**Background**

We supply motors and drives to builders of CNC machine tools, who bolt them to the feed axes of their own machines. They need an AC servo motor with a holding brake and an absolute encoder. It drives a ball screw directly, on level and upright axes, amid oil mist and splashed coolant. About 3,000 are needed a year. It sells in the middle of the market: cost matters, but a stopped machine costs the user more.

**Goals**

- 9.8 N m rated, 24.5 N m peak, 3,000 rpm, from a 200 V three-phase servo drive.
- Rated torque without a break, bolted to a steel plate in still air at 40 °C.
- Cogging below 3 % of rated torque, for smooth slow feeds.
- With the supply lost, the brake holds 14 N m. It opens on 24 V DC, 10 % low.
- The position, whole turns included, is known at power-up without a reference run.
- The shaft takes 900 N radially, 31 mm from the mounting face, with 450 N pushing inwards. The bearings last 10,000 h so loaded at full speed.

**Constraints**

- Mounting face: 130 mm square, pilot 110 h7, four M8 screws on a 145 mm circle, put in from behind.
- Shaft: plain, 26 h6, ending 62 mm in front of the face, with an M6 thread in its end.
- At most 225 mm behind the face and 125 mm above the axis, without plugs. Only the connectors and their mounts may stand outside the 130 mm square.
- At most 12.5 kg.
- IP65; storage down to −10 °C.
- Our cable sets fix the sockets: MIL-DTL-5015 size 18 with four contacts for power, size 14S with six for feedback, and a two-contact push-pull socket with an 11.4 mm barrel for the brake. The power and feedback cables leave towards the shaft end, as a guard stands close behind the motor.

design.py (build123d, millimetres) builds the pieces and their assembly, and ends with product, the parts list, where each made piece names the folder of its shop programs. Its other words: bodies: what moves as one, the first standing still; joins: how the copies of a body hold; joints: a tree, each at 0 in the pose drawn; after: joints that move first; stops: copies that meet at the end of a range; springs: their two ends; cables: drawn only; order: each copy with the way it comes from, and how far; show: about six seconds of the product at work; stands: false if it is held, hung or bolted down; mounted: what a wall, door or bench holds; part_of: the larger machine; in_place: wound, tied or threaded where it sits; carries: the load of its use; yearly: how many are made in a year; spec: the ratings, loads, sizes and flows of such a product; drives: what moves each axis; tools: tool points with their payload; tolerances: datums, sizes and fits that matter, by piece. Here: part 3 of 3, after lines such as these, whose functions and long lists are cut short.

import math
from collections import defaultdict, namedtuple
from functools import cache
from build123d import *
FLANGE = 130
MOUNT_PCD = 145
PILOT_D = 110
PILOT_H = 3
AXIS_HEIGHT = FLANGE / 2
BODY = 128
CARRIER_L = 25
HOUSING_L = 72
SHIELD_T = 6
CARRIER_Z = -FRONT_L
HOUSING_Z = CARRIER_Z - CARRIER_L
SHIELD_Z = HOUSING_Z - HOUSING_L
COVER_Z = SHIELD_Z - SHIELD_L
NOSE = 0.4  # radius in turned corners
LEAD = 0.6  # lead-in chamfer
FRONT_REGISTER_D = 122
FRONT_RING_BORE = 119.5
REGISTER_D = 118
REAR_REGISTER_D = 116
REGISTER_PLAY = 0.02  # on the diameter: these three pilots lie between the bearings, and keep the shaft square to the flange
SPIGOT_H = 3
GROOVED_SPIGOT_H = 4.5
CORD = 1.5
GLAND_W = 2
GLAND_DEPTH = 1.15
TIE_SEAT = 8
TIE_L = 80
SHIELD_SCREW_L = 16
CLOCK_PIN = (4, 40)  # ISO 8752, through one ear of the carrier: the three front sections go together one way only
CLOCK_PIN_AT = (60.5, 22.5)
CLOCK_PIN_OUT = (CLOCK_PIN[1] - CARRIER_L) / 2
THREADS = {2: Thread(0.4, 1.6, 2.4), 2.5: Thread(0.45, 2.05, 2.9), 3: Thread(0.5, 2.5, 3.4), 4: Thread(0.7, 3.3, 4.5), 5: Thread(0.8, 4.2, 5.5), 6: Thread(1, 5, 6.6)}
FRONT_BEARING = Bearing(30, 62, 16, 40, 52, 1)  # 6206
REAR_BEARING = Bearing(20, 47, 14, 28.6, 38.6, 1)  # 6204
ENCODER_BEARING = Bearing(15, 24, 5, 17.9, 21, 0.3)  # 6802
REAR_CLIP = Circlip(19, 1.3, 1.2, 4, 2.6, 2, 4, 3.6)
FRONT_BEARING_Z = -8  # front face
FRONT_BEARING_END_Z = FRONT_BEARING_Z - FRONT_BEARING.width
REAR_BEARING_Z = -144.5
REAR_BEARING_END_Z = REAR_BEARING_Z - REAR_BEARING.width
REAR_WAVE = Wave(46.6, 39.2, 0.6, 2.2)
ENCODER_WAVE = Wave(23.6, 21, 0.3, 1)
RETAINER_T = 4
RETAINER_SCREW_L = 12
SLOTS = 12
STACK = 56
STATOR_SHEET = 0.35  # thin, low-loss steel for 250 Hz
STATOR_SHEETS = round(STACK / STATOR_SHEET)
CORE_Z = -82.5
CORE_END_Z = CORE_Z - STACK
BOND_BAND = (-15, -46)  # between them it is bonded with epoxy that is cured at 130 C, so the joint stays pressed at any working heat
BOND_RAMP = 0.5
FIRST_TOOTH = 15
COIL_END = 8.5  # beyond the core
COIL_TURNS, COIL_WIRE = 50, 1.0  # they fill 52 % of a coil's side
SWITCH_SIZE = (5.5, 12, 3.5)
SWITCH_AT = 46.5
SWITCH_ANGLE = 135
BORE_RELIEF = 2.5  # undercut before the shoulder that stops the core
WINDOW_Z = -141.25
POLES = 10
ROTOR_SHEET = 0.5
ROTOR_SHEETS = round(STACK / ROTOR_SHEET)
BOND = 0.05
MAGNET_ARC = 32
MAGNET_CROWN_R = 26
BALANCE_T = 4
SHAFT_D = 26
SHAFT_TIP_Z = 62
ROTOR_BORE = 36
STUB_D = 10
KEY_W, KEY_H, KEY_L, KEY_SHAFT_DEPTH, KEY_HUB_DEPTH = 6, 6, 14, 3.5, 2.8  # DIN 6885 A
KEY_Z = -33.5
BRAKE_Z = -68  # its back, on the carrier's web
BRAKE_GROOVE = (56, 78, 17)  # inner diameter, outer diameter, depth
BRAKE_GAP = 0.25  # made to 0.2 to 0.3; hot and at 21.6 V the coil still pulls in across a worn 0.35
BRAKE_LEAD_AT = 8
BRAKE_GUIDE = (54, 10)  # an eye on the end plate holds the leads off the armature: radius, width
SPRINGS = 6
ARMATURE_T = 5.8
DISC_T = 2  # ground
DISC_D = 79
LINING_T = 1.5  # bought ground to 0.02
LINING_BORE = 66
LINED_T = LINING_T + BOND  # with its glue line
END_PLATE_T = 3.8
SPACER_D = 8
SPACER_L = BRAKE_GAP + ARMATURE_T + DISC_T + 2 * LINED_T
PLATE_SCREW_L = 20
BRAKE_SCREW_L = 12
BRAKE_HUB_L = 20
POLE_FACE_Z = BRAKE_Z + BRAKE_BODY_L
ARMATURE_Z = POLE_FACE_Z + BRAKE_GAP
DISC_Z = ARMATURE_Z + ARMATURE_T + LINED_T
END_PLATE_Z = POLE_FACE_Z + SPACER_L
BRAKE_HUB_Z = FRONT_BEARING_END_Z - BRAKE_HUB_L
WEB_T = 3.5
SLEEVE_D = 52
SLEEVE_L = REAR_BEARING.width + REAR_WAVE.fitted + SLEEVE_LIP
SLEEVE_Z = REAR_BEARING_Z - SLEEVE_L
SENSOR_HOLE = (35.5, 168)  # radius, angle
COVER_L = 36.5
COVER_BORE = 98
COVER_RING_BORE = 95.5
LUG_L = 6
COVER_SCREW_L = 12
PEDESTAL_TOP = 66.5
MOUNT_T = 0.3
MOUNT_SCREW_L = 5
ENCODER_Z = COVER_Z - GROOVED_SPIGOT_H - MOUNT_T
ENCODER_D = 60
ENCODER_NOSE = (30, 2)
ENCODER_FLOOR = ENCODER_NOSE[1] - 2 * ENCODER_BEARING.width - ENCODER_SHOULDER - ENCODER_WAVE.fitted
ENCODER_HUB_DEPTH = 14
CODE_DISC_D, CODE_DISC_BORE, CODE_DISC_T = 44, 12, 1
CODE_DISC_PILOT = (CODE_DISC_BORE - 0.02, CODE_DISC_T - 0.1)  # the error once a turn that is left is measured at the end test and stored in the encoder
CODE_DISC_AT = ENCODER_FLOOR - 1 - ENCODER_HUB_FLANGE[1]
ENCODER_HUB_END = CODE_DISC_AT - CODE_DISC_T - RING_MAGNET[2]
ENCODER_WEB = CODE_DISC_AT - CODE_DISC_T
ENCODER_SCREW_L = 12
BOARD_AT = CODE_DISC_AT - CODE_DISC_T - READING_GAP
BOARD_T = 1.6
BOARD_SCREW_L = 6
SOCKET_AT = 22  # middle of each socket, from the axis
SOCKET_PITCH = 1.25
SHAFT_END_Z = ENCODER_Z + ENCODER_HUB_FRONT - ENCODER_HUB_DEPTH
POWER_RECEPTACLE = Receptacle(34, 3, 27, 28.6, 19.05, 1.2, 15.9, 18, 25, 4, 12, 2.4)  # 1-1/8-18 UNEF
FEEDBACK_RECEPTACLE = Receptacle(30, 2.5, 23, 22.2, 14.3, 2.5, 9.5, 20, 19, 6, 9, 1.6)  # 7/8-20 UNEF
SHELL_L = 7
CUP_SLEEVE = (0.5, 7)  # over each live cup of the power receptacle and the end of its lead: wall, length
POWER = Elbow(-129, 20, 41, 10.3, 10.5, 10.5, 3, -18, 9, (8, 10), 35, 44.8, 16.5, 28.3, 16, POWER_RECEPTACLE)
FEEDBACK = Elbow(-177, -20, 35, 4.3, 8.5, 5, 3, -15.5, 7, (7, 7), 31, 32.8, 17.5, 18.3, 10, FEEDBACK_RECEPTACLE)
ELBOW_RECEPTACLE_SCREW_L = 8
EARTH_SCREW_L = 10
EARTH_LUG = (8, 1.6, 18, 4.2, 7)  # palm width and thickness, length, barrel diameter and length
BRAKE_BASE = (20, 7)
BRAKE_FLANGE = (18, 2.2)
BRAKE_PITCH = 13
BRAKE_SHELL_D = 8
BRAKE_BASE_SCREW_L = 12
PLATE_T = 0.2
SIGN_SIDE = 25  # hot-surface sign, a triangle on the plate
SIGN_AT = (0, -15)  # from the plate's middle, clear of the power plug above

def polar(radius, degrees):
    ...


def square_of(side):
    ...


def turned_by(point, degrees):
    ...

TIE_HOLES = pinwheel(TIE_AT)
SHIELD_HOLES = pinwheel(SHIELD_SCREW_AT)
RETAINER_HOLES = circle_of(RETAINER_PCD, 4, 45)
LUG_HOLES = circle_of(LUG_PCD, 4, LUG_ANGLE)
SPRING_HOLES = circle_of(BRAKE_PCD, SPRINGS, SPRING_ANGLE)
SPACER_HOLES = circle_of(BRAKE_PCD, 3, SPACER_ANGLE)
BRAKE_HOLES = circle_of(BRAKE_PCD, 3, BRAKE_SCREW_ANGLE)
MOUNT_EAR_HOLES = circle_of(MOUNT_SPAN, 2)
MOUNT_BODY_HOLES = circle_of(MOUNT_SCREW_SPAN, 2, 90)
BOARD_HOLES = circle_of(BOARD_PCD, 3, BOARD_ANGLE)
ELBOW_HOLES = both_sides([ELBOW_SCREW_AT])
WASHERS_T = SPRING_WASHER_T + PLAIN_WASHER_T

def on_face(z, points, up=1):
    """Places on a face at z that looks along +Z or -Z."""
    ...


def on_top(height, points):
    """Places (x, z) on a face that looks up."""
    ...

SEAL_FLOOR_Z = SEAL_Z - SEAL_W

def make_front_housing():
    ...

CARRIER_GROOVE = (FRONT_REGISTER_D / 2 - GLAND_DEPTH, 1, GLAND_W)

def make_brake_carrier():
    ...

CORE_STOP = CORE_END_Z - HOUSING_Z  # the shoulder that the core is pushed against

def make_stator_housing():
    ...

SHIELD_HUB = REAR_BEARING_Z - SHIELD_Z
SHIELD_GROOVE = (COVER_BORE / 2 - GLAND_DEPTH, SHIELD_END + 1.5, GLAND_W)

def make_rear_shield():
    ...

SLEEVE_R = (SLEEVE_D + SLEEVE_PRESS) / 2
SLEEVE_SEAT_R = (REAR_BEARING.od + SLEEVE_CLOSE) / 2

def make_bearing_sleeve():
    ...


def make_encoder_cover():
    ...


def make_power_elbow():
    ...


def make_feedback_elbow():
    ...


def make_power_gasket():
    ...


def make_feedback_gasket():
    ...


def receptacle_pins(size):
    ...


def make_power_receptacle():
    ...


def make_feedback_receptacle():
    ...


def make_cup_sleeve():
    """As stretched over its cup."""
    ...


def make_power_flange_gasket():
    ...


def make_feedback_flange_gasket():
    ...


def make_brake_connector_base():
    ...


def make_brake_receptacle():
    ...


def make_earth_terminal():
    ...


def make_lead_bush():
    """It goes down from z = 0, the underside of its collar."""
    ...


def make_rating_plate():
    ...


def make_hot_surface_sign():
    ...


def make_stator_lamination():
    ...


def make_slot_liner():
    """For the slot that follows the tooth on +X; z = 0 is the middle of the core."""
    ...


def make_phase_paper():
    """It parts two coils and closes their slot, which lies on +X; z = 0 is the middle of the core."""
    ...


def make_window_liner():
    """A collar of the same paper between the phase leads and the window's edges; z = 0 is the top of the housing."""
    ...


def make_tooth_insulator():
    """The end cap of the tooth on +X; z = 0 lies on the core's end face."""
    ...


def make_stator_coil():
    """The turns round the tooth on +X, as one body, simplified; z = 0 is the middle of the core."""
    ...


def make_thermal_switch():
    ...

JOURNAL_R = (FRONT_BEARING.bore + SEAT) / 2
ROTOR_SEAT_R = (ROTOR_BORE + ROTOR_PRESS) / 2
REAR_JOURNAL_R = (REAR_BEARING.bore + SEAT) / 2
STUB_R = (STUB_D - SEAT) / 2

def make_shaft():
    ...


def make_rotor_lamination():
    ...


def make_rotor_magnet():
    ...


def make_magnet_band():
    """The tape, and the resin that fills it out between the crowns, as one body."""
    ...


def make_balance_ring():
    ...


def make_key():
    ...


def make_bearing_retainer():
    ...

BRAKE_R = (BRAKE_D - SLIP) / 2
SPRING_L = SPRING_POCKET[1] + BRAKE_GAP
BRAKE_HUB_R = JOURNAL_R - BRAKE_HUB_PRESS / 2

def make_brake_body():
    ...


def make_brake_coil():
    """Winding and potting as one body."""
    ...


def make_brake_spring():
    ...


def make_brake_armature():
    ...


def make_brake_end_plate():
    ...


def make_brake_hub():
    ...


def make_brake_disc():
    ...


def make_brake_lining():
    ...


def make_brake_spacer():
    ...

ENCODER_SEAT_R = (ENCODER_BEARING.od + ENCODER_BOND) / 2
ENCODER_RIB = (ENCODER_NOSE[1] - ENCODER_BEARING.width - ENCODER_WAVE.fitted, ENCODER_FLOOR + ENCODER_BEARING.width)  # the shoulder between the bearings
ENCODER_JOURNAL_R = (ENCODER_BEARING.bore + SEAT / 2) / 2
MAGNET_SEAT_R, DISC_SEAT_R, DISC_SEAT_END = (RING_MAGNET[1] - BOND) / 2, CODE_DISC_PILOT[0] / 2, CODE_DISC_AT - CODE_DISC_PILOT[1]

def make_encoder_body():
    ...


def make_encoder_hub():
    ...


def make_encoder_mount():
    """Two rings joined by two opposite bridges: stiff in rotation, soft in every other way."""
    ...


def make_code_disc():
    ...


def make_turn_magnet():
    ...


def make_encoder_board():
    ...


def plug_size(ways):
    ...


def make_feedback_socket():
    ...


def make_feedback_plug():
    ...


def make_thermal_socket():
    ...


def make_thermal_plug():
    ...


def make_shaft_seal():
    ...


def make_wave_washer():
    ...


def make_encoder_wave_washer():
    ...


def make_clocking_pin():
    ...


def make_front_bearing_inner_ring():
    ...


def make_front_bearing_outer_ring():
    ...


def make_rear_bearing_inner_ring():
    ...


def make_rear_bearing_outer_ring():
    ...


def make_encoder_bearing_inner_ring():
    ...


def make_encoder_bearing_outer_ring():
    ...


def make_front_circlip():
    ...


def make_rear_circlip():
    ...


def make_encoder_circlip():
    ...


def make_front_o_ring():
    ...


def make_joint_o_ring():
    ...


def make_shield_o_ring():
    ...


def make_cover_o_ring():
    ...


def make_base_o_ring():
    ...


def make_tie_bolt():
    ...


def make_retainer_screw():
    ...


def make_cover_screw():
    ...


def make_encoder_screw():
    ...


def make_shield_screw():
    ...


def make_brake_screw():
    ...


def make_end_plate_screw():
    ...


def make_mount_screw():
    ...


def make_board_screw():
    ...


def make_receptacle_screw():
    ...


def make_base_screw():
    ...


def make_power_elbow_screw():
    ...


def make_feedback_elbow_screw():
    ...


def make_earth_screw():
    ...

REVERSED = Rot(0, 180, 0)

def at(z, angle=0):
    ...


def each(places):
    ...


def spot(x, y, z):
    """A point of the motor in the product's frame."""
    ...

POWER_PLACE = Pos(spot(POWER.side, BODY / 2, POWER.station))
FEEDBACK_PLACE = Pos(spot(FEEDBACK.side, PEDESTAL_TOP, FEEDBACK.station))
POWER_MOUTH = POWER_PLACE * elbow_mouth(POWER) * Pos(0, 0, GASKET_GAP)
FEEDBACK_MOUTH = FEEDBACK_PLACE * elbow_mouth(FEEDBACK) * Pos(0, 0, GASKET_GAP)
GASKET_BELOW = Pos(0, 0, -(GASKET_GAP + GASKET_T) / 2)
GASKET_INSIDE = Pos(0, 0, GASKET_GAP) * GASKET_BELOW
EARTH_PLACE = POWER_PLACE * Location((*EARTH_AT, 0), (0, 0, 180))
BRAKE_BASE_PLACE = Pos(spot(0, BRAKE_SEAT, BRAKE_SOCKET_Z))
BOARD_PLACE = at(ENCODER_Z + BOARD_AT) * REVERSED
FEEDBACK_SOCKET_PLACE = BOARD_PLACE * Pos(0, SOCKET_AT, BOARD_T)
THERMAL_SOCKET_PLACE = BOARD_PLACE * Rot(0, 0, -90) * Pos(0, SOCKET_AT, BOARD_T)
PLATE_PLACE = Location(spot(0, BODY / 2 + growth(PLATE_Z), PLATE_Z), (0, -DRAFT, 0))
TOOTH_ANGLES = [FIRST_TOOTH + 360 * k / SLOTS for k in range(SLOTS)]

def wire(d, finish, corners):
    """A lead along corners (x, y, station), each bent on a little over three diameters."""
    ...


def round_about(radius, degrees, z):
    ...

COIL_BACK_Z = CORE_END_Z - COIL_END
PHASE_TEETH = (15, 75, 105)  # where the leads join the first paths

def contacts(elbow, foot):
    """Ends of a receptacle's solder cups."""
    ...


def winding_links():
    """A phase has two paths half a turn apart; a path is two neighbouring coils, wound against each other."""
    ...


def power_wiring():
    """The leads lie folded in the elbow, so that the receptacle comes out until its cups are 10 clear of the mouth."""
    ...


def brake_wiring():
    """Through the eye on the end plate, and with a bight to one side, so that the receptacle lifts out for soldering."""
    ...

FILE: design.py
def encoder_wiring():
    """All in PTFE. The feedback leads lie in a loop round the encoder, so that the cover comes off before the plug."""
    z, tail = ENCODER_Z + BOARD_AT - BOARD_T - 2.1, SOCKET_AT + plug_size(2)[1] - 1
    back, middle, leads = FEEDBACK.station - 4, PEDESTAL_TOP + FEEDBACK.centre, []
    for k, (cup, colour) in enumerate(zip(sorted(contacts(FEEDBACK, PEDESTAL_TOP), reverse=True), ("red", "black", "blue", "white", "orange", "green"))):
        x = (k - 2.5) * SOCKET_PITCH
        r = (ENCODER_D + COVER_BORE) / 4 - x
        loop = [round_about(r, angle, level) for angle, level in ((55, z), (20, z), (20, back), (55, back), (90, back))]
        leads.append(wire(0.9, f"{colour} plastic", [(x, tail, z), (x, r, z), *loop, (FEEDBACK.side - x, r - 5, back), (FEEDBACK.side - x, PEDESTAL_TOP - 6, back), (*cup[:2], back + (middle - cup[1]) / 1.5), cup]))
    for side in (-1, 1):  # thermal switch: triple-insulated wire, as it lies by the winding
        x, y = polar(*SENSOR_HOLE)
        x += 0.6 * side
        start = turned_by((SWITCH_AT - 1.5 * side, SWITCH_SIZE[1] / 2, COIL_BACK_Z - SWITCH_SIZE[2] + 1), SWITCH_ANGLE)
        leads.append(wire(1, "white plastic", [start, (x, y, COIL_BACK_Z - 3), (x, y, ENCODER_Z - 6), (x, side * SOCKET_PITCH / 2, z), (-tail, side * SOCKET_PITCH / 2, z)]))
    return leads


# ---------------------------------------------------------------- product

def copies(name, count, first=1):
    return [f"{name}-{k}" for k in range(first, first + count)]


def made(name, material, finish, **more):
    return {name: {"folder": name.lower().replace(" ", "_"), "material": material, "finish": finish, **more}}


def bought(name, title, material=None, finish=None, grams=None, **more):
    facts = {"material": material, "finish": finish, "grams": grams, **more}
    return {name: {"bought": title, **{key: value for key, value in facts.items() if value is not None}}}


def sems(name, d, length, grams):
    thread = {"male": True, "d": d, "pitch": THREADS[d].pitch, "from": [0, 0, 0], "to": [0, 0, WASHERS_T - length]}
    return bought(name, f"pan head screw M{d}x{length} with captive spring and plain washers", "zinc steel", "blackened steel", grams, threads=[thread])


def put(names, way, travel):
    return {"put": [names] if isinstance(names, str) else names, "from": list(way), "travel": travel}


def sheets_between(rear, front):
    """The stator's laminations that lie wholly between two depths in its housing."""
    return STATOR_STACK[math.ceil((rear - CORE_STOP) / STATOR_SHEET):math.floor((front - CORE_STOP) / STATOR_SHEET)]


def bearing(name, title, inner_grams, outer_grams):
    return {**bought(f"{name} bearing inner ring", title, "bearing steel 100Cr6", "bright steel", inner_grams), **bought(f"{name} bearing outer ring", title, "bearing steel 100Cr6", "bright steel", outer_grams)}


def radial(degrees):
    return [0, *polar(1, degrees)]


def connector(name, receptacle, first_screw):
    """The steps that fit an elbow and its receptacle."""
    return [put(f"{name} gasket-1", TOP, 15), put(f"{name} elbow-1", TOP, 50), put(copies(f"{name} elbow screw", 2), TOP, 55),
            put(f"{name} flange gasket-1", FRONT, 10), put(receptacle, FRONT, 20), put(copies("Receptacle screw", 4, first_screw), FRONT, 30)]


FRONT, REAR, TOP = (1, 0, 0), (-1, 0, 0), (0, 0, 1)
PAINT, DIE_CAST = "#2f302b paint", "aluminium A380"
STATOR_STACK, ROTOR_STACK = copies("Stator lamination", STATOR_SHEETS), copies("Rotor lamination", ROTOR_SHEETS)
COILS, LINERS, INSULATORS, MAGNETS = copies("Stator coil", SLOTS), copies("Slot liner", SLOTS), copies("Tooth insulator", 2 * SLOTS), copies("Rotor magnet", POLES)
PAPERS, CUP_SLEEVES = copies("Phase paper", SLOTS), copies("Cup sleeve", len(PHASE_TEETH))
ENCODER_BEARINGS = [[f"Encoder bearing inner ring-{k}", f"Encoder bearing outer ring-{k}"] for k in (1, 2)]
RATED, PEAK, RPM = 9.8, 24.5, 3000

product = {
    "name": "AC servo motor with holding brake and absolute encoder",
    "yearly": 3000,
    "part_of": "CNC machine tool",
    "stands": False,
    "mounted": ["Front housing-1"],
    "pieces": {
        **made("Front housing", DIE_CAST, PAINT),
        **made("Brake carrier", DIE_CAST, PAINT),
        **made("Stator housing", "aluminium 6063-T6", PAINT),
        **made("Rear shield", DIE_CAST, PAINT),
        **made("Encoder cover", DIE_CAST, PAINT),
        **made("Power elbow", DIE_CAST, PAINT),
        **made("Feedback elbow", DIE_CAST, PAINT),
        **made("Brake connector base", "aluminium 6061-T6", PAINT),
        **made("Bearing sleeve", "steel C45", "bright steel"),
        **made("Bearing retainer", "steel C45", "zinc steel"),
        **made("Stator lamination", "electrical steel M270-35A", "grey steel"),
        **made("Tooth insulator", "PBT-GF30 V0", "#e6dcc3 plastic"),
        **made("Shaft", "steel C45", "bright steel"),
        **made("Rotor lamination", "electrical steel M400-50A", "grey steel"),
        **made("Balance ring", "brass C360", "brass"),
        **made("Brake body", "mild steel S235", "zinc steel"),
        **made("Brake spring", "spring steel", "spring steel"),
        **made("Brake armature", "mild steel S235", "bright steel"),
        **made("Brake disc", "steel C45", "bright steel"),
        **made("Brake end plate", "steel C45", "bright steel"),
        **made("Brake spacer", "stainless steel 303", "stainless steel"),
        **made("Brake hub", "steel C45", "blackened steel"),
        **made("Encoder body", "aluminium 6061-T6", "aluminium"),
        **made("Encoder hub", "stainless steel 303", "stainless steel"),
        **made("Encoder mount", "stainless spring steel 301", "stainless steel", flexible=True),
        **made("Encoder board", "FR4", "green"),
        **made("Power gasket", "rubber FKM", "black rubber"),
        **made("Feedback gasket", "rubber FKM", "black rubber"),
        **made("Rating plate", "PET", "#d9dad4 plastic", flexible=True),
        **bought("Hot surface sign", f"self-adhesive polyester warning sign ISO 7010 W017, hot surface, side {SIGN_SIDE}, for 150 C", "PET", "#f2c200 plastic", 0.1, flexible=True),
        **bought("Stator coil", f"enamelled copper winding wire {COIL_WIRE}, class F, {COIL_TURNS} turns of the 200 V 12.4 A motor winding", "copper", "copper", 56),
        **bought("Slot liner", "aramid insulating paper 0.25, class H, creased strip", "card", "#efe6c8 plastic", 0.7),
        **bought("Phase paper", "aramid insulating paper 0.25, class H, folded strip", "card", "#efe6c8 plastic", 0.5),
        **bought("Window liner", "aramid insulating paper 0.25, class H, strip with a flap", "card", "#efe6c8 plastic", 0.1),
        **bought("Clocking pin", f"slotted spring pin ISO 8752 {CLOCK_PIN[0]} x {CLOCK_PIN[1]}, heavy duty", "spring steel", "oiled spring steel", 2.4),
        **bought("Thermal switch", "sleeved bimetal winding thermostat 140 C, opens when hot, 2.5 A, reinforced insulation 3.75 kV", "PBT-GF30", "white plastic", 1),
        **bought("Rotor magnet", f"sintered neodymium arc magnet N42SH, {STACK} x 3.65, {MAGNET_ARC} degrees, crowned R{MAGNET_CROWN_R}", "neodymium magnet", "nickel", 27),
        **bought("Magnet band", "glass-fibre banding tape with epoxy, 0.3 thick", "glass fibre", "#d8cf9a plastic", 10),
        **bearing("Front", "deep groove ball bearing 6206-2RZ C3 30 x 62 x 16, fluororubber seals, polyurea grease for 150 C", 65, 135),
        **bearing("Rear", "deep groove ball bearing 6204-2RZ C3 20 x 47 x 14, fluororubber seals, polyurea grease for 150 C", 34, 72),
        **bearing("Encoder", "deep groove ball bearing 6802-ZZ C3 15 x 24 x 5, polyurea grease for 150 C", 2.5, 4.5),
        **bought("Front circlip", "shaft circlip DIN 471 30 x 1.5, groove 28.6 x 1.6", "spring steel", "blackened spring steel", 3.2, flexible=True),
        **bought("Rear circlip", "shaft circlip DIN 471 20 x 1.2, groove 19 x 1.3", "spring steel", "blackened spring steel", 1.3, flexible=True),
        **bought("Encoder circlip", "constant-section shaft snap ring without lugs, 15 x 1, 1.4 wide, groove 14.3 x 1.1", "spring steel", "blackened spring steel", 0.5, flexible=True),
        **bought("Wave washer", "wave spring washer for bearing 6204, 46.6 x 39.2 x 0.6, 90 N", "spring steel", "bright steel", 2.3, flexible=True),
        **bought("Encoder wave washer", "wave spring washer for bearing 6802, 23.6 x 21 x 0.3, 20 N", "spring steel", "bright steel", 0.2, flexible=True),
        **bought("Shaft seal", "rotary shaft seal 30 x 47 x 7, type AS, fkm", "rubber FKM", "black rubber", 16),
        **bought("Key", "parallel key DIN6885 A 6 x 6 x 14, steel C45", "steel C45", "bright steel", 3.6),
        **bought("Brake coil", "potted magnet coil 24 V 0.9 A 22 W for a 16 N m spring-applied brake", "copper", "copper", 200),
        **bought("Brake lining", f"friction lining ring {DISC_D} x {LINING_BORE} x {LINING_T}, ground to 0.02, friction 0.35", "phenolic laminate", "#4a3b2e plastic", 4.3),
        **bought("Code disc", f"glass code disc {CODE_DISC_D} x {CODE_DISC_BORE} x {CODE_DISC_T}, reflective absolute tracks centred to 0.01 on its ground bore", "glass", "chrome", 3.6),
        **bought("Turn magnet", "ring magnet 15 x 10 x 5, magnetised across, neodymium N35SH", "neodymium magnet", "nickel", 3.7),
        **bought("Feedback socket", "JST GH board socket SM06B-GHS-TB, 6 ways, 1 A", "PA6-GF30", "white plastic", 0.3),
        **bought("Feedback plug", "JST GH plug GHR-06V-S, 6 ways, 1 A", "PBT-GF30", "white plastic", 0.2),
        **bought("Thermal socket", "JST GH board socket SM02B-GHS-TB, 2 ways, 1 A", "PA6-GF30", "white plastic", 0.2),
        **bought("Thermal plug", "JST GH plug GHR-02V-S, 2 ways, 1 A", "PBT-GF30", "white plastic", 0.1),
        **bought("Power receptacle", "box-mount connector MIL-DTL-5015 MS3102 18-10P, 4 pins, 500 V, 23 A, sealed", "aluminium", "#34352d paint", 32),
        **bought("Feedback receptacle", "box-mount connector MIL-DTL-5015 MS3102 14S-6P, 6 pins, sealed", "aluminium", "#34352d paint", 18),
        **bought("Brake receptacle", "push-pull flange connector, 2 pins, 200 V, 3 A, sealed", "zinc", "#3a3b33 paint", 9),
        **bought("Power flange gasket", "flange gasket for MIL-DTL-5015 size 18, 1 thick", "rubber NBR", "black rubber", 0.7),
        **bought("Feedback flange gasket", "flange gasket for MIL-DTL-5015 size 14S, 1 thick", "rubber NBR", "black rubber", 0.7),
        **bought("Earth terminal", "bare ring terminal 2.5 mm2, M4", "copper", "tin", 1.3),
        **bought("Cup sleeve", f"push-on insulating sleeve, silicone, class H, bore 3, wall {CUP_SLEEVE[0]}, {CUP_SLEEVE[1]} long", "silicone", "black rubber", 0.05),
        **bought("Lead bush", "insulating bush with collar, 5 x 3.6 x 11, nylon", "PA66", "white plastic", 0.2),
        **bought("Front O-ring", f"ORING {FRONT_RING_BORE}x{CORD}", "rubber FKM"),
        **bought("Joint O-ring", f"ORING {REGISTER_D}x{CORD}", "rubber FKM"),
        **bought("Shield O-ring", f"ORING {REAR_REGISTER_D}x{CORD}", "rubber FKM"),
        **bought("Cover O-ring", f"ORING {COVER_RING_BORE}x{CORD}", "rubber FKM"),
        **bought("Base O-ring", f"ORING {BRAKE_SHELL_D}x{CORD}", "rubber FKM"),
        # Every screw but the earth screw is set with thread lock, which also seals the one through hole under the power elbow.
        # Tie bolts are tightened to 6 N m, retainer screws to 1.2 N m.
        **bought("Tie bolt", f"ISO4762 M6x{TIE_L}", finish="blackened steel"),
        **bought("Retainer screw", f"ISO10642 M4x{RETAINER_SCREW_L}"),
        **bought("Shield screw", f"ISO10642 M5x{SHIELD_SCREW_L}", finish="blackened steel"),
        **bought("Cover screw", f"ISO4762 M4x{COVER_SCREW_L}", finish="blackened steel"),
        **bought("Encoder screw", f"ISO4762 M4x{ENCODER_SCREW_L}"),
        **bought("Brake screw", f"ISO10642 M4x{BRAKE_SCREW_L}"),
        **bought("End plate screw", f"ISO7380 M4x{PLATE_SCREW_L}"),
        **bought("Mount screw", f"ISO7380 M3x{MOUNT_SCREW_L}"),
        **bought("Board screw", f"ISO7045 M2.5x{BOARD_SCREW_L}"),
        **bought("Receptacle screw", f"ISO7045 M3x{ELBOW_RECEPTACLE_SCREW_L}", finish="blackened steel"),
        **bought("Base screw", f"ISO7045 M2x{BRAKE_BASE_SCREW_L}", finish="blackened steel"),
        **sems("Power elbow screw", 3, POWER.screw_l, 1.4),
        **sems("Feedback elbow screw", 3, FEEDBACK.screw_l, 1.1),
        **sems("Earth screw", 4, EARTH_SCREW_L, 2.4),
    },
    "bodies": {
        "frame": ["Front housing-1"],
        "rotor": ["Shaft-1", *ROTOR_STACK, *MAGNETS, "Magnet band-1", *copies("Balance ring", 2), "Front bearing inner ring-1", "Rear bearing inner ring-1", "Front circlip-1", "Rear circlip-1",
                  "Key-1", "Brake hub-1", "Brake disc-1", *copies("Brake lining", 2),  # the disc also floats along its spline, by the brake's gap
                  "Encoder hub-1", *copies("Encoder bearing inner ring", 2), "Encoder circlip-1", "Code disc-1", "Turn magnet-1", "Encoder screw-1"],
        "armature": ["Brake armature-1"],
    },
    "joins": [
        *[[a, b, "glue"] for stack in (STATOR_STACK, ROTOR_STACK) for a, b in zip(stack, stack[1:])],  # baked bonding varnish
        *[[sheet, "Stator housing-1", "press"] for sheet in sheets_between(CORE_STOP + BORE_RELIEF, BOND_BAND[1]) + sheets_between(BOND_BAND[0], 0)],  # shrunk as one stack
        *[[sheet, "Stator housing-1", "glue"] for sheet in sheets_between(BOND_BAND[1] + BOND_RAMP, BOND_BAND[0] - BOND_RAMP)],
        ["Clocking pin-1", "Brake carrier-1", "press"],
        *[[sheet, "Shaft-1", "press"] for sheet in ROTOR_STACK],  # shrunk as one stack
        *[[liner, STATOR_STACK[STATOR_SHEETS // 2], "glue"] for liner in LINERS],  # impregnating varnish, over the whole stack
        *[[half, STATOR_STACK[-1 if k < SLOTS else 0], "glue"] for k, half in enumerate(INSULATORS)],
        *[[COILS[k % SLOTS], half, "glue"] for k, half in enumerate(INSULATORS)],
        *[[paper, coil, "glue"] for paper, coil in zip(PAPERS, COILS)],
        ["Thermal switch-1", COILS[TOOTH_ANGLES.index(SWITCH_ANGLE)], "glue"],  # laced on, then varnished
        ["Window liner-1", "Stator housing-1", "glue"],
        *[[sleeve, "Power receptacle-1", "press"] for sleeve in CUP_SLEEVES],
        *[[magnet, ROTOR_STACK[ROTOR_SHEETS // 2], "glue"] for magnet in MAGNETS],  # bonded over the whole stack
        *[["Magnet band-1", magnet, "glue"] for magnet in MAGNETS],
        *[[name, "Shaft-1", "press"] for name in ("Balance ring-1", "Balance ring-2", "Front bearing inner ring-1", "Rear bearing inner ring-1", "Brake hub-1")],
        *[[f"{name} circlip-1", seat, "snap"] for name, seat in (("Front", "Shaft-1"), ("Rear", "Shaft-1"), ("Encoder", "Encoder hub-1"))],
        ["Bearing sleeve-1", "Rear shield-1", "press"],
        ["Shaft seal-1", "Front housing-1", "press"],
        *[[name, "Brake body-1", "glue"] for name in ("Brake coil-1", "Lead bush-1")],  # potted together
        ["Lead bush-2", "Rear shield-1", "glue"],
        ["Lead bush-3", "Brake end plate-1", "glue"],
        *[[lining, "Brake disc-1", "glue"] for lining in copies("Brake lining", 2)],
        *[[inner, "Encoder hub-1", "press"] for inner, _ in ENCODER_BEARINGS],
        *[[outer, "Encoder body-1", "glue"] for _, outer in ENCODER_BEARINGS],
        ["Code disc-1", "Encoder hub-1", "glue"],
        ["Turn magnet-1", "Encoder hub-1", "glue"],
        *[[f"{name} socket-1", "Encoder board-1", "solder"] for name in ("Feedback", "Thermal")],
        *[[f"{name} plug-1", f"{name} socket-1", "snap"] for name in ("Feedback", "Thermal")],
        *[["Rating plate-1", name, "glue"] for name in ("Front housing-1", "Brake carrier-1")],
        ["Hot surface sign-1", "Rating plate-1", "glue"],
    ],
    "joints": [  # the brake's coil pulls the armature against the springs; it is switched, and is no servo axis
        {"name": "shaft", "type": "hinge", "on": "frame", "moves": "rotor", "at": spot(0, 0, 0), "axis": FRONT, "after": {"brake": BRAKE_GAP}},
        {"name": "brake", "type": "slide", "on": "frame", "moves": "armature", "at": spot(0, 0, ARMATURE_Z), "axis": REAR, "range": [0, BRAKE_GAP]},
    ],
    "stops": [
        {"joint": "brake", "at": 0, "between": ["Brake armature-1", "Brake lining-1"]},
        {"joint": "brake", "at": BRAKE_GAP, "between": ["Brake armature-1", "Brake body-1"]},
    ],
    "springs": [{"copy": name, "from": ["frame", spot(x, y, ARMATURE_Z - SPRING_L)], "to": ["armature", spot(x, y, ARMATURE_Z)]} for name, (x, y) in zip(copies("Brake spring", SPRINGS), SPRING_HOLES)],
    "drives": [
        {"joint": "shaft", "by": ["Stator coil-1", "Magnet band-1"], "rated": RATED, "peak": PEAK, "speed": RPM * 6, "brake": True},  # twelve coils turn the ten magnets under the band
    ],
    "tools": [{"on": "Shaft-1", "at": spot(0, 0, SHAFT_TIP_Z / 2), "payload_kg": 90}],  # the rated radial load of 900 N, as a mass
    # Supply rails, all from the drive in the machine's cabinet, which fuses them and whose stop circuit cuts the first two:
    #   200 V three-phase, 12.4 A rated and 34 A peak: power receptacle, three 2 mm2 leads, star winding of two paths; earth lead to its own screw,
    #     and from there through unpainted joint faces and screw seats to every housing, elbow and shell
    #   24 V, 0.9 A: brake receptacle, two 0.5 mm2 leads, brake coil; without it the springs close the brake
    #   5 V, 0.1 A and the 3.6 V backup cell: feedback receptacle, six leads with the RS-485 pair and the screen, encoder board J1
    #   thermal switch: two triple-insulated leads (reinforced insulation against the winding) to encoder board J2; reported to the drive with the position
    "cables": [*power_wiring(), *winding_links(), *brake_wiring(), *encoder_wiring()],
    "order": [
        {"group": "stator", "steps": [
            {"put": STATOR_STACK[:1]}, *[put(sheet, FRONT, 5) for sheet in STATOR_STACK[1:]],
            put(LINERS, FRONT, 65), put(INSULATORS[:SLOTS], FRONT, 15), put(INSULATORS[SLOTS:], REAR, 15),
            {"put": COILS, "in_place": "wound"}, put(PAPERS, FRONT, 75), put("Thermal switch-1", REAR, 10)]},
        {"group": "shield", "steps": [{"put": ["Rear shield-1"]}, put("Bearing sleeve-1", FRONT, 25), put("Wave washer-1", FRONT, 25), put("Shield O-ring-1", FRONT, 12), put("Cover O-ring-1", REAR, 10), put("Lead bush-2", REAR, 20)]},
        {"group": "rotor core", "steps": [{"put": ROTOR_STACK[:1]}, *[put(sheet, REAR, 5) for sheet in ROTOR_STACK[1:]]]},
        {"group": "rotor", "steps": [
            {"put": ["Shaft-1"]}, put("Balance ring-1", REAR, 110), put("@rotor core", REAR, 110), put("Balance ring-2", REAR, 50),
            *[put(magnet, radial(360 * k / POLES), 20) for k, magnet in enumerate(MAGNETS)], {"put": ["Magnet band-1"], "in_place": "wound"},
            put(["Rear bearing inner ring-1", "Rear bearing outer ring-1"], REAR, 45), put("Rear circlip-1", REAR, 25), put("Key-1", TOP, 15)]},
        {"group": "disc", "steps": [{"put": ["Brake disc-1"]}, put("Brake lining-1", REAR, 10), put("Brake lining-2", FRONT, 10)]},
        # The coil, switched on, holds the armature down. The disc goes on to its hub in plain view, and the hub keeps it centred while the brake is closed.
        {"group": "brake", "steps": [
            {"put": ["Brake body-1"]}, put("Brake coil-1", FRONT, 25), put("Lead bush-1", TOP, 15), put(copies("Brake spring", SPRINGS), FRONT, 25), put(copies("Brake spacer", 3), FRONT, 20), put("Brake armature-1", FRONT, 20),
            put("Brake hub-1", FRONT, 15), put("@disc", FRONT, 20), put("Brake end plate-1", FRONT, 15), put(copies("End plate screw", 3), FRONT, 25), put("Lead bush-3", FRONT, 15),
            put("Brake carrier-1", REAR, 30), put(copies("Brake screw", 3), REAR, 30), put("Clocking pin-1", FRONT, 40), put("Front O-ring-1", FRONT, 30), put("Joint O-ring-1", REAR, 12)]},
        {"group": "front", "steps": [
            {"put": ["Front housing-1"]}, put(["Front bearing inner ring-1", "Front bearing outer ring-1"], REAR, 50), put("Bearing retainer-1", REAR, 35), put(copies("Retainer screw", 4), REAR, 45)]},

        # The press bears on the hub, then on the bearing's inner ring through the seal's bore. The brake's leads go through their hole before the housing closes.
        {"group": "drive", "steps": [
            {"put": ["@rotor"]}, put("@brake", FRONT, 155), put("@front", FRONT, 125), put("Front circlip-1", FRONT, 80), put("Shaft seal-1", FRONT, 75),
            put("Base O-ring-1", TOP, 10), put("Brake connector base-1", TOP, 10), put("Base O-ring-2", TOP, 10), put("Brake receptacle-1", TOP, 15), put(copies("Base screw", 4), TOP, 30)]},
        {"group": "board", "steps": [{"put": ["Encoder board-1"]}, put(["Feedback socket-1", "Thermal socket-1"], REAR, 10)]},
        {"group": "hub", "steps": [{"put": ["Encoder hub-1"]}, put("Code disc-1", REAR, 12), put("Turn magnet-1", REAR, 12), put(ENCODER_BEARINGS[0], FRONT, 20)]},
        {"group": "encoder", "steps": [
            {"put": ["Encoder body-1"]}, put("@hub", REAR, 30), put("Encoder wave washer-1", FRONT, 15), put(ENCODER_BEARINGS[1], FRONT, 15), put("Encoder circlip-1", FRONT, 10),
            put("Encoder mount-1", FRONT, 10), put(copies("Mount screw", 2), FRONT, 12), put("@board", REAR, 15), put(copies("Board screw", 3), REAR, 15)]},
        # The feedback leads are soldered to their receptacle on the bench, and their plug is passed down through the elbow.
        {"group": "cover", "steps": [{"put": ["Encoder cover-1"]}, *connector("Feedback", "Feedback receptacle-1", 5)]},
        {"put": ["Stator housing-1"]}, put("@stator", FRONT, 80), put("Window liner-1", TOP, 18), put("@shield", REAR, 20), put(copies("Shield screw", 4), REAR, 30),
        # The drive goes in once, between the shaft's two centres, which keep the magnets off the bore until bearing and pilot have seated.
        put("@drive", FRONT, 115), put(copies("Tie bolt", 4), FRONT, 100),
        put("@encoder", REAR, 25), put("Encoder screw-1", REAR, 25), put(copies("Mount screw", 2, 3), REAR, 30),
        put("Feedback plug-1", TOP, 10), put("Thermal plug-1", (0, -1, 0), 10), put("@cover", REAR, 65), put(copies("Cover screw", 4), REAR, 45),
        put("Earth terminal-1", TOP, 10), put("Earth screw-1", TOP, 15),
        # The leads' loops are drawn out through the elbow and soldered to the receptacle in front of it; the sleeves slide from the leads on to the cups.
        {"group": "power receptacle", "steps": [{"put": ["Power receptacle-1"]}, put(CUP_SLEEVES, REAR, 10)]},
        *connector("Power", "@power receptacle", 1),
        put("Rating plate-1", TOP, 10), put("Hot surface sign-1", TOP, 10),
    ],
    "show": [
        {"move": {"brake": BRAKE_GAP}, "seconds": 0.5},
        {"move": {"shaft": 1080}, "seconds": 2.5},
        {"move": {"shaft": 270}, "seconds": 1.7},
        {"move": {"shaft": 360}, "seconds": 0.8},
        {"move": {"brake": 0}, "seconds": 0.5},
    ],
    "tolerances": {
        "Front housing": {"datums": [[FLANGE / 2 - 1, 0, 0], [PILOT_D / 2, 0, PILOT_H / 2]], "features": [
            {"at": [PILOT_D / 2, 0, PILOT_H / 2], "size": "h7"},
            {"at": [FRONT_REGISTER_D / 2, 0, CARRIER_Z + GROOVED_SPIGOT_H / 2], "size": "H7"},
            {"at": [FRONT_BEARING.od / 2, 0, FRONT_BEARING_Z - FRONT_BEARING.width / 2], "size": "H6", "position": 0.03, "ra": 0.8}]},
        "Brake carrier": {"features": [{"at": [(d - REGISTER_PLAY) / 2, 0, z], "size": "js7"} for d, z in (
            (FRONT_REGISTER_D, GROOVED_SPIGOT_H - LEAD), (FRONT_REGISTER_D, (NOSE + CARRIER_GROOVE[1]) / 2), (REGISTER_D, -CARRIER_L - SPIGOT_H / 2))]},
        "Stator housing": {"features": [
            *[{"at": [REGISTER_D / 2, 0, z], "size": "JS6"} for z in (BOND_BAND[0] / 2, (BOND_BAND[1] + CORE_STOP) / 2)], {"at": [REAR_REGISTER_D / 2, 0, SPIGOT_H - HOUSING_L], "size": "H7"}]},
        "Rear shield": {"features": [{"at": [SLEEVE_D / 2, 0, SHIELD_HUB - SLEEVE_L / 2], "size": "JS6"}, {"at": [(REAR_REGISTER_D - REGISTER_PLAY) / 2, 0, SPIGOT_H / 2], "size": "js7"}]},
        "Bearing sleeve": {"features": [{"at": [SLEEVE_R, 0, SLEEVE_L / 2], "size": "js6"}, {"at": [SLEEVE_SEAT_R, 0, SLEEVE_L / 2], "size": "H6", "ra": 0.8}]},
        "Shaft": {"features": [
            {"at": [SHAFT_D / 2, 0, SHAFT_TIP_Z / 2], "size": "h6"},
            *[{"at": [r, 0, z], "size": "js5"} for r, z in ((JOURNAL_R, FRONT_BEARING_END_Z), (ROTOR_SEAT_R, CORE_Z - STACK / 2), (REAR_JOURNAL_R, REAR_BEARING_Z - REAR_BEARING.width / 2),
                                                               (STUB_R, SHAFT_END_Z + ENCODER_HUB_DEPTH / 2))]]},
        "Balance ring": {"features": [{"at": [ROTOR_BORE / 2, 0, BALANCE_T / 2], "size": "JS6"}]},
        "Brake hub": {"features": [{"at": [-BRAKE_HUB_R, 0, BRAKE_HUB_L / 2], "size": "JS6"}]},
        "Brake spacer": {"datums": [[SPACER_D / 2 - 1, 0, 0]], "features": [{"at": [SPACER_D / 2 - 1, 0, SPACER_L], "place": 0.02}]},
        **{name: {"datums": [[0, -DISC_D / 2 + 1, 0]], "features": [{"at": [0, -DISC_D / 2 + 1, t], "place": 0.01}]} for name, t in (("Brake armature", ARMATURE_T), ("Brake disc", DISC_T))},
        "Encoder body": {"features": [{"at": [ENCODER_SEAT_R, 0, z], "size": "H6"} for z in (ENCODER_FLOOR + ENCODER_BEARING.width / 2, ENCODER_NOSE[1] - ENCODER_BEARING.width / 2)]},
        "Encoder hub": {"features": [
            {"at": [ENCODER_JOURNAL_R, 0, ENCODER_RIB[0]], "size": "js6"}, {"at": [STUB_D / 2, 0, ENCODER_RIB[0]], "size": "H6"}, {"at": [DISC_SEAT_R, 0, CODE_DISC_AT - CODE_DISC_PILOT[1] / 2], "size": "js6"}]},
    },
    "carries": [{"on": ["Shaft-1"], "newtons": 900}],
    "spec": {
        "size": [SHAFT_TIP_Z - COVER_Z + COVER_L, FLANGE, AXIS_HEIGHT + BODY / 2 + POWER.centre + POWER_RECEPTACLE.flange / 2],
        "grams": 11000,
        "volts": 200,
        "watts": 3080,  # at the shaft
        "ip": 65,
        "rpm": RPM,
        "celsius": [-10, 105],  # in store, and of the housing at rated load in air of 40 C
        "ambient": 100,  # round the board: the cover is nearly as hot as the housing
        "mates": [["Front housing-1", f"PCD {MOUNT_PCD}"]],
        "loads": [{"on": "Shaft-1", "newtons": 450, "way": REAR, "at": spot(0, 0, SHAFT_TIP_Z)}, {"joint": "shaft", "newton_metres": PEAK}],
    },
}

if __name__ == "__main__":
    stator_lamination, rotor_lamination, insulator, coil, magnet = make_stator_lamination(), make_rotor_lamination(), make_tooth_insulator(), make_stator_coil(), make_rotor_magnet()
    balance_ring, lining, spacer, spring = make_balance_ring(), make_brake_lining(), make_brake_spacer(), make_brake_spring()
    encoder_inner, encoder_outer = make_encoder_bearing_inner_ring(), make_encoder_bearing_outer_ring()
    encoder_bearings = [at(ENCODER_Z + ENCODER_FLOOR), at(ENCODER_Z + ENCODER_RIB[0] + ENCODER_WAVE.fitted)]
    base_ring, lead_bush, liner, phase_paper = make_base_o_ring(), make_lead_bush(), make_slot_liner(), make_phase_paper()
    bushes = on_top(BRAKE_R, [(0, BRAKE_Z + BRAKE_LEAD_AT)]) + on_face(COVER_Z, [polar(*SENSOR_HOLE)], -1) + on_face(END_PLATE_Z + END_PLATE_T, [(0, BRAKE_GUIDE[0])])
    tie_bolt, retainer_screw, shield_screw, cover_screw = make_tie_bolt(), make_retainer_screw(), make_shield_screw(), make_cover_screw()
    brake_screw, plate_screw, mount_screw, board_screw = make_brake_screw(), make_end_plate_screw(), make_mount_screw(), make_board_screw()
    power_screw, feedback_screw = make_power_elbow_screw(), make_feedback_elbow_screw()
    receptacle_screw, base_screw, cup_sleeve = make_receptacle_screw(), make_base_screw(), make_cup_sleeve()
    assembly = Compound(children=[
        at(0) * make_front_housing(),  # Front housing-1
        at(CARRIER_Z) * make_brake_carrier(),  # Brake carrier-1
        at(HOUSING_Z) * make_stator_housing(),  # Stator housing-1
        at(SHIELD_Z) * make_rear_shield(),  # Rear shield-1
        at(COVER_Z) * make_encoder_cover(),  # Encoder cover-1
        at(SLEEVE_Z) * make_bearing_sleeve(),  # Bearing sleeve-1
        at(CARRIER_Z + CARRIER_GROOVE[1] + GLAND_W / 2) * make_front_o_ring(),  # Front O-ring-1
        at(HOUSING_Z - GLAND_DEPTH / 2) * make_joint_o_ring(),  # Joint O-ring-1
        at(SHIELD_Z + GLAND_DEPTH / 2) * make_shield_o_ring(),  # Shield O-ring-1
        at(SHIELD_Z + SHIELD_GROOVE[1] + GLAND_W / 2) * make_cover_o_ring(),  # Cover O-ring-1
        *[place * tie_bolt for place in each(on_face(-TIE_SEAT, TIE_HOLES))],  # Tie bolt
        at(CARRIER_Z + CLOCK_PIN_OUT) * Pos(CLOCK_PIN_AT) * make_clocking_pin(),  # Clocking pin-1
        *[place * shield_screw for place in each(on_face(SHIELD_Z - SHIELD_T, SHIELD_HOLES, -1))],  # Shield screw
        *[place * cover_screw for place in each(on_face(COVER_Z - LUG_L, LUG_HOLES, -1))],  # Cover screw
        *[at(CORE_END_Z + k * STATOR_SHEET, FIRST_TOOTH) * stator_lamination for k in range(STATOR_SHEETS)],  # Stator lamination
        *[at(CORE_Z - STACK / 2, angle) * liner for angle in TOOTH_ANGLES],  # Slot liner
        *[at(z, angle) * Rot(flip, 0, 0) * insulator for z, flip in ((CORE_Z, 0), (CORE_END_Z, 180)) for angle in TOOTH_ANGLES],  # Tooth insulator
        *[at(CORE_Z - STACK / 2, angle) * coil for angle in TOOTH_ANGLES],  # Stator coil
        *[at(CORE_Z - STACK / 2, angle + 180 / SLOTS) * phase_paper for angle in TOOTH_ANGLES],  # Phase paper
        at(CORE_END_Z - COIL_END, SWITCH_ANGLE) * Pos(SWITCH_AT, 0, 0) * make_thermal_switch(),  # Thermal switch-1
        Pos(spot(POWER.side, BODY / 2, WINDOW_Z)) * make_window_liner(),  # Window liner-1
        at(0) * make_shaft(),  # Shaft-1
        *[at(CORE_Z - (k + 1) * ROTOR_SHEET) * rotor_lamination for k in range(ROTOR_SHEETS)],  # Rotor lamination
        *[at(CORE_END_Z, 360 * k / POLES) * magnet for k in range(POLES)],  # Rotor magnet
        at(CORE_END_Z) * make_magnet_band(),  # Magnet band-1
        *[at(z) * balance_ring for z in (CORE_Z, CORE_END_Z - BALANCE_T)],  # Balance ring
        at(FRONT_BEARING_END_Z) * make_front_bearing_inner_ring(),  # Front bearing inner ring-1
        at(FRONT_BEARING_END_Z) * make_front_bearing_outer_ring(),  # Front bearing outer ring-1
        at(FRONT_BEARING_Z) * make_front_circlip(),  # Front circlip-1
        at(FRONT_BEARING_END_Z - RETAINER_T) * make_bearing_retainer(),  # Bearing retainer-1
        *[place * retainer_screw for place in each(on_face(FRONT_BEARING_END_Z - RETAINER_T, RETAINER_HOLES, -1))],  # Retainer screw
        at(SEAL_FLOOR_Z) * make_shaft_seal(),  # Shaft seal-1
        at(REAR_BEARING_END_Z) * make_rear_bearing_inner_ring(),  # Rear bearing inner ring-1
        at(REAR_BEARING_END_Z) * make_rear_bearing_outer_ring(),  # Rear bearing outer ring-1
        at(REAR_BEARING_END_Z - REAR_CLIP.t) * make_rear_circlip(),  # Rear circlip-1
        at(REAR_BEARING_END_Z - REAR_WAVE.fitted) * make_wave_washer(),  # Wave washer-1
        at(BRAKE_Z) * make_brake_body(),  # Brake body-1
        at(POLE_FACE_Z - BRAKE_GROOVE[2]) * make_brake_coil(),  # Brake coil-1
        *[place * lead_bush for place in each(bushes)],  # Lead bush
        *[place * spring for place in each(on_face(ARMATURE_Z - SPRING_L, SPRING_HOLES))],  # Brake spring
        at(ARMATURE_Z) * make_brake_armature(),  # Brake armature-1
        at(DISC_Z, 90) * make_brake_disc(),  # Brake disc-1
        *[at(z) * lining for z in (DISC_Z - LINED_T, DISC_Z + DISC_T + BOND)],  # Brake lining
        *[place * spacer for place in each(on_face(POLE_FACE_Z, SPACER_HOLES))],  # Brake spacer
        at(END_PLATE_Z) * make_brake_end_plate(),  # Brake end plate-1
        *[place * plate_screw for place in each(on_face(END_PLATE_Z + END_PLATE_T, SPACER_HOLES))],  # End plate screw
        *[place * brake_screw for place in each(on_face(BRAKE_Z - WEB_T, BRAKE_HOLES, -1))],  # Brake screw
        at(BRAKE_HUB_Z, 90) * make_brake_hub(),  # Brake hub-1
        each(on_top(FRONT_BEARING.bore / 2 - KEY_SHAFT_DEPTH, [(0, KEY_Z)]))[0] * Rot(0, 0, 90) * make_key(),  # Key-1
        at(ENCODER_Z) * make_encoder_body(),  # Encoder body-1
        at(ENCODER_Z) * make_encoder_hub(),  # Encoder hub-1
        *[place * encoder_inner for place in encoder_bearings],  # Encoder bearing inner ring
        *[place * encoder_outer for place in encoder_bearings],  # Encoder bearing outer ring
        at(ENCODER_Z + ENCODER_RIB[0]) * make_encoder_wave_washer(),  # Encoder wave washer-1
        at(ENCODER_Z + ENCODER_NOSE[1]) * make_encoder_circlip(),  # Encoder circlip-1
        at(ENCODER_Z + ENCODER_WEB) * make_code_disc(),  # Code disc-1
        at(ENCODER_Z + ENCODER_HUB_END) * make_turn_magnet(),  # Turn magnet-1
        at(ENCODER_Z + ENCODER_WEB) * REVERSED * make_encoder_screw(),  # Encoder screw-1
        at(ENCODER_Z) * make_encoder_mount(),  # Encoder mount-1
        *[place * mount_screw for place in each(on_face(ENCODER_Z + MOUNT_T, MOUNT_BODY_HOLES) + on_face(ENCODER_Z, MOUNT_EAR_HOLES, -1))],  # Mount screw
        BOARD_PLACE * make_encoder_board(),  # Encoder board-1
        *[BOARD_PLACE * place * board_screw for place in on_face(BOARD_T, BOARD_HOLES)],  # Board screw
        FEEDBACK_SOCKET_PLACE * make_feedback_socket(),  # Feedback socket-1
        FEEDBACK_SOCKET_PLACE * make_feedback_plug(),  # Feedback plug-1
        THERMAL_SOCKET_PLACE * make_thermal_socket(),  # Thermal socket-1
        THERMAL_SOCKET_PLACE * make_thermal_plug(),  # Thermal plug-1
        POWER_PLACE * make_power_elbow(),  # Power elbow-1
        POWER_PLACE * GASKET_INSIDE * make_power_gasket(),  # Power gasket-1
        *[POWER_PLACE * place * power_screw for place in on_face(POWER.base, ELBOW_HOLES)],  # Power elbow screw
        POWER_MOUTH * make_power_receptacle(),  # Power receptacle-1
        *[POWER_MOUTH * place * cup_sleeve for place in on_face(-SHELL_L, receptacle_pins(POWER_RECEPTACLE)[1:], -1)],  # Cup sleeve
        POWER_MOUTH * GASKET_BELOW * make_power_flange_gasket(),  # Power flange gasket-1
        EARTH_PLACE * make_earth_terminal(),  # Earth terminal-1
        EARTH_PLACE * Pos(0, 0, EARTH_LUG[1]) * make_earth_screw(),  # Earth screw-1
        FEEDBACK_PLACE * make_feedback_elbow(),  # Feedback elbow-1
        FEEDBACK_PLACE * GASKET_INSIDE * make_feedback_gasket(),  # Feedback gasket-1
        *[FEEDBACK_PLACE * place * feedback_screw for place in on_face(FEEDBACK.base, ELBOW_HOLES)],  # Feedback elbow screw
        FEEDBACK_MOUTH * make_feedback_receptacle(),  # Feedback receptacle-1
        FEEDBACK_MOUTH * GASKET_BELOW * make_feedback_flange_gasket(),  # Feedback flange gasket-1
        *[mouth * place * receptacle_screw for mouth, size in ((POWER_MOUTH, POWER_RECEPTACLE), (FEEDBACK_MOUTH, FEEDBACK_RECEPTACLE)) for place in on_face(size.t, square_of(size.pitch))],  # Receptacle screw
        BRAKE_BASE_PLACE * make_brake_connector_base(),  # Brake connector base-1
        *[BRAKE_BASE_PLACE * Pos(0, 0, z) * base_ring for z in (GLAND_DEPTH / 2, BRAKE_BASE[1] - GLAND_DEPTH / 2)],  # Base O-ring
        BRAKE_BASE_PLACE * Pos(0, 0, BRAKE_BASE[1]) * make_brake_receptacle(),  # Brake receptacle-1
        *[BRAKE_BASE_PLACE * place * base_screw for place in on_face(BRAKE_BASE[1] + BRAKE_FLANGE[1], square_of(BRAKE_PITCH))],  # Base screw
        PLATE_PLACE * make_rating_plate(),  # Rating plate-1
        PLATE_PLACE * Pos(*SIGN_AT, PLATE_T) * make_hot_surface_sign(),  # Hot surface sign-1
    ])
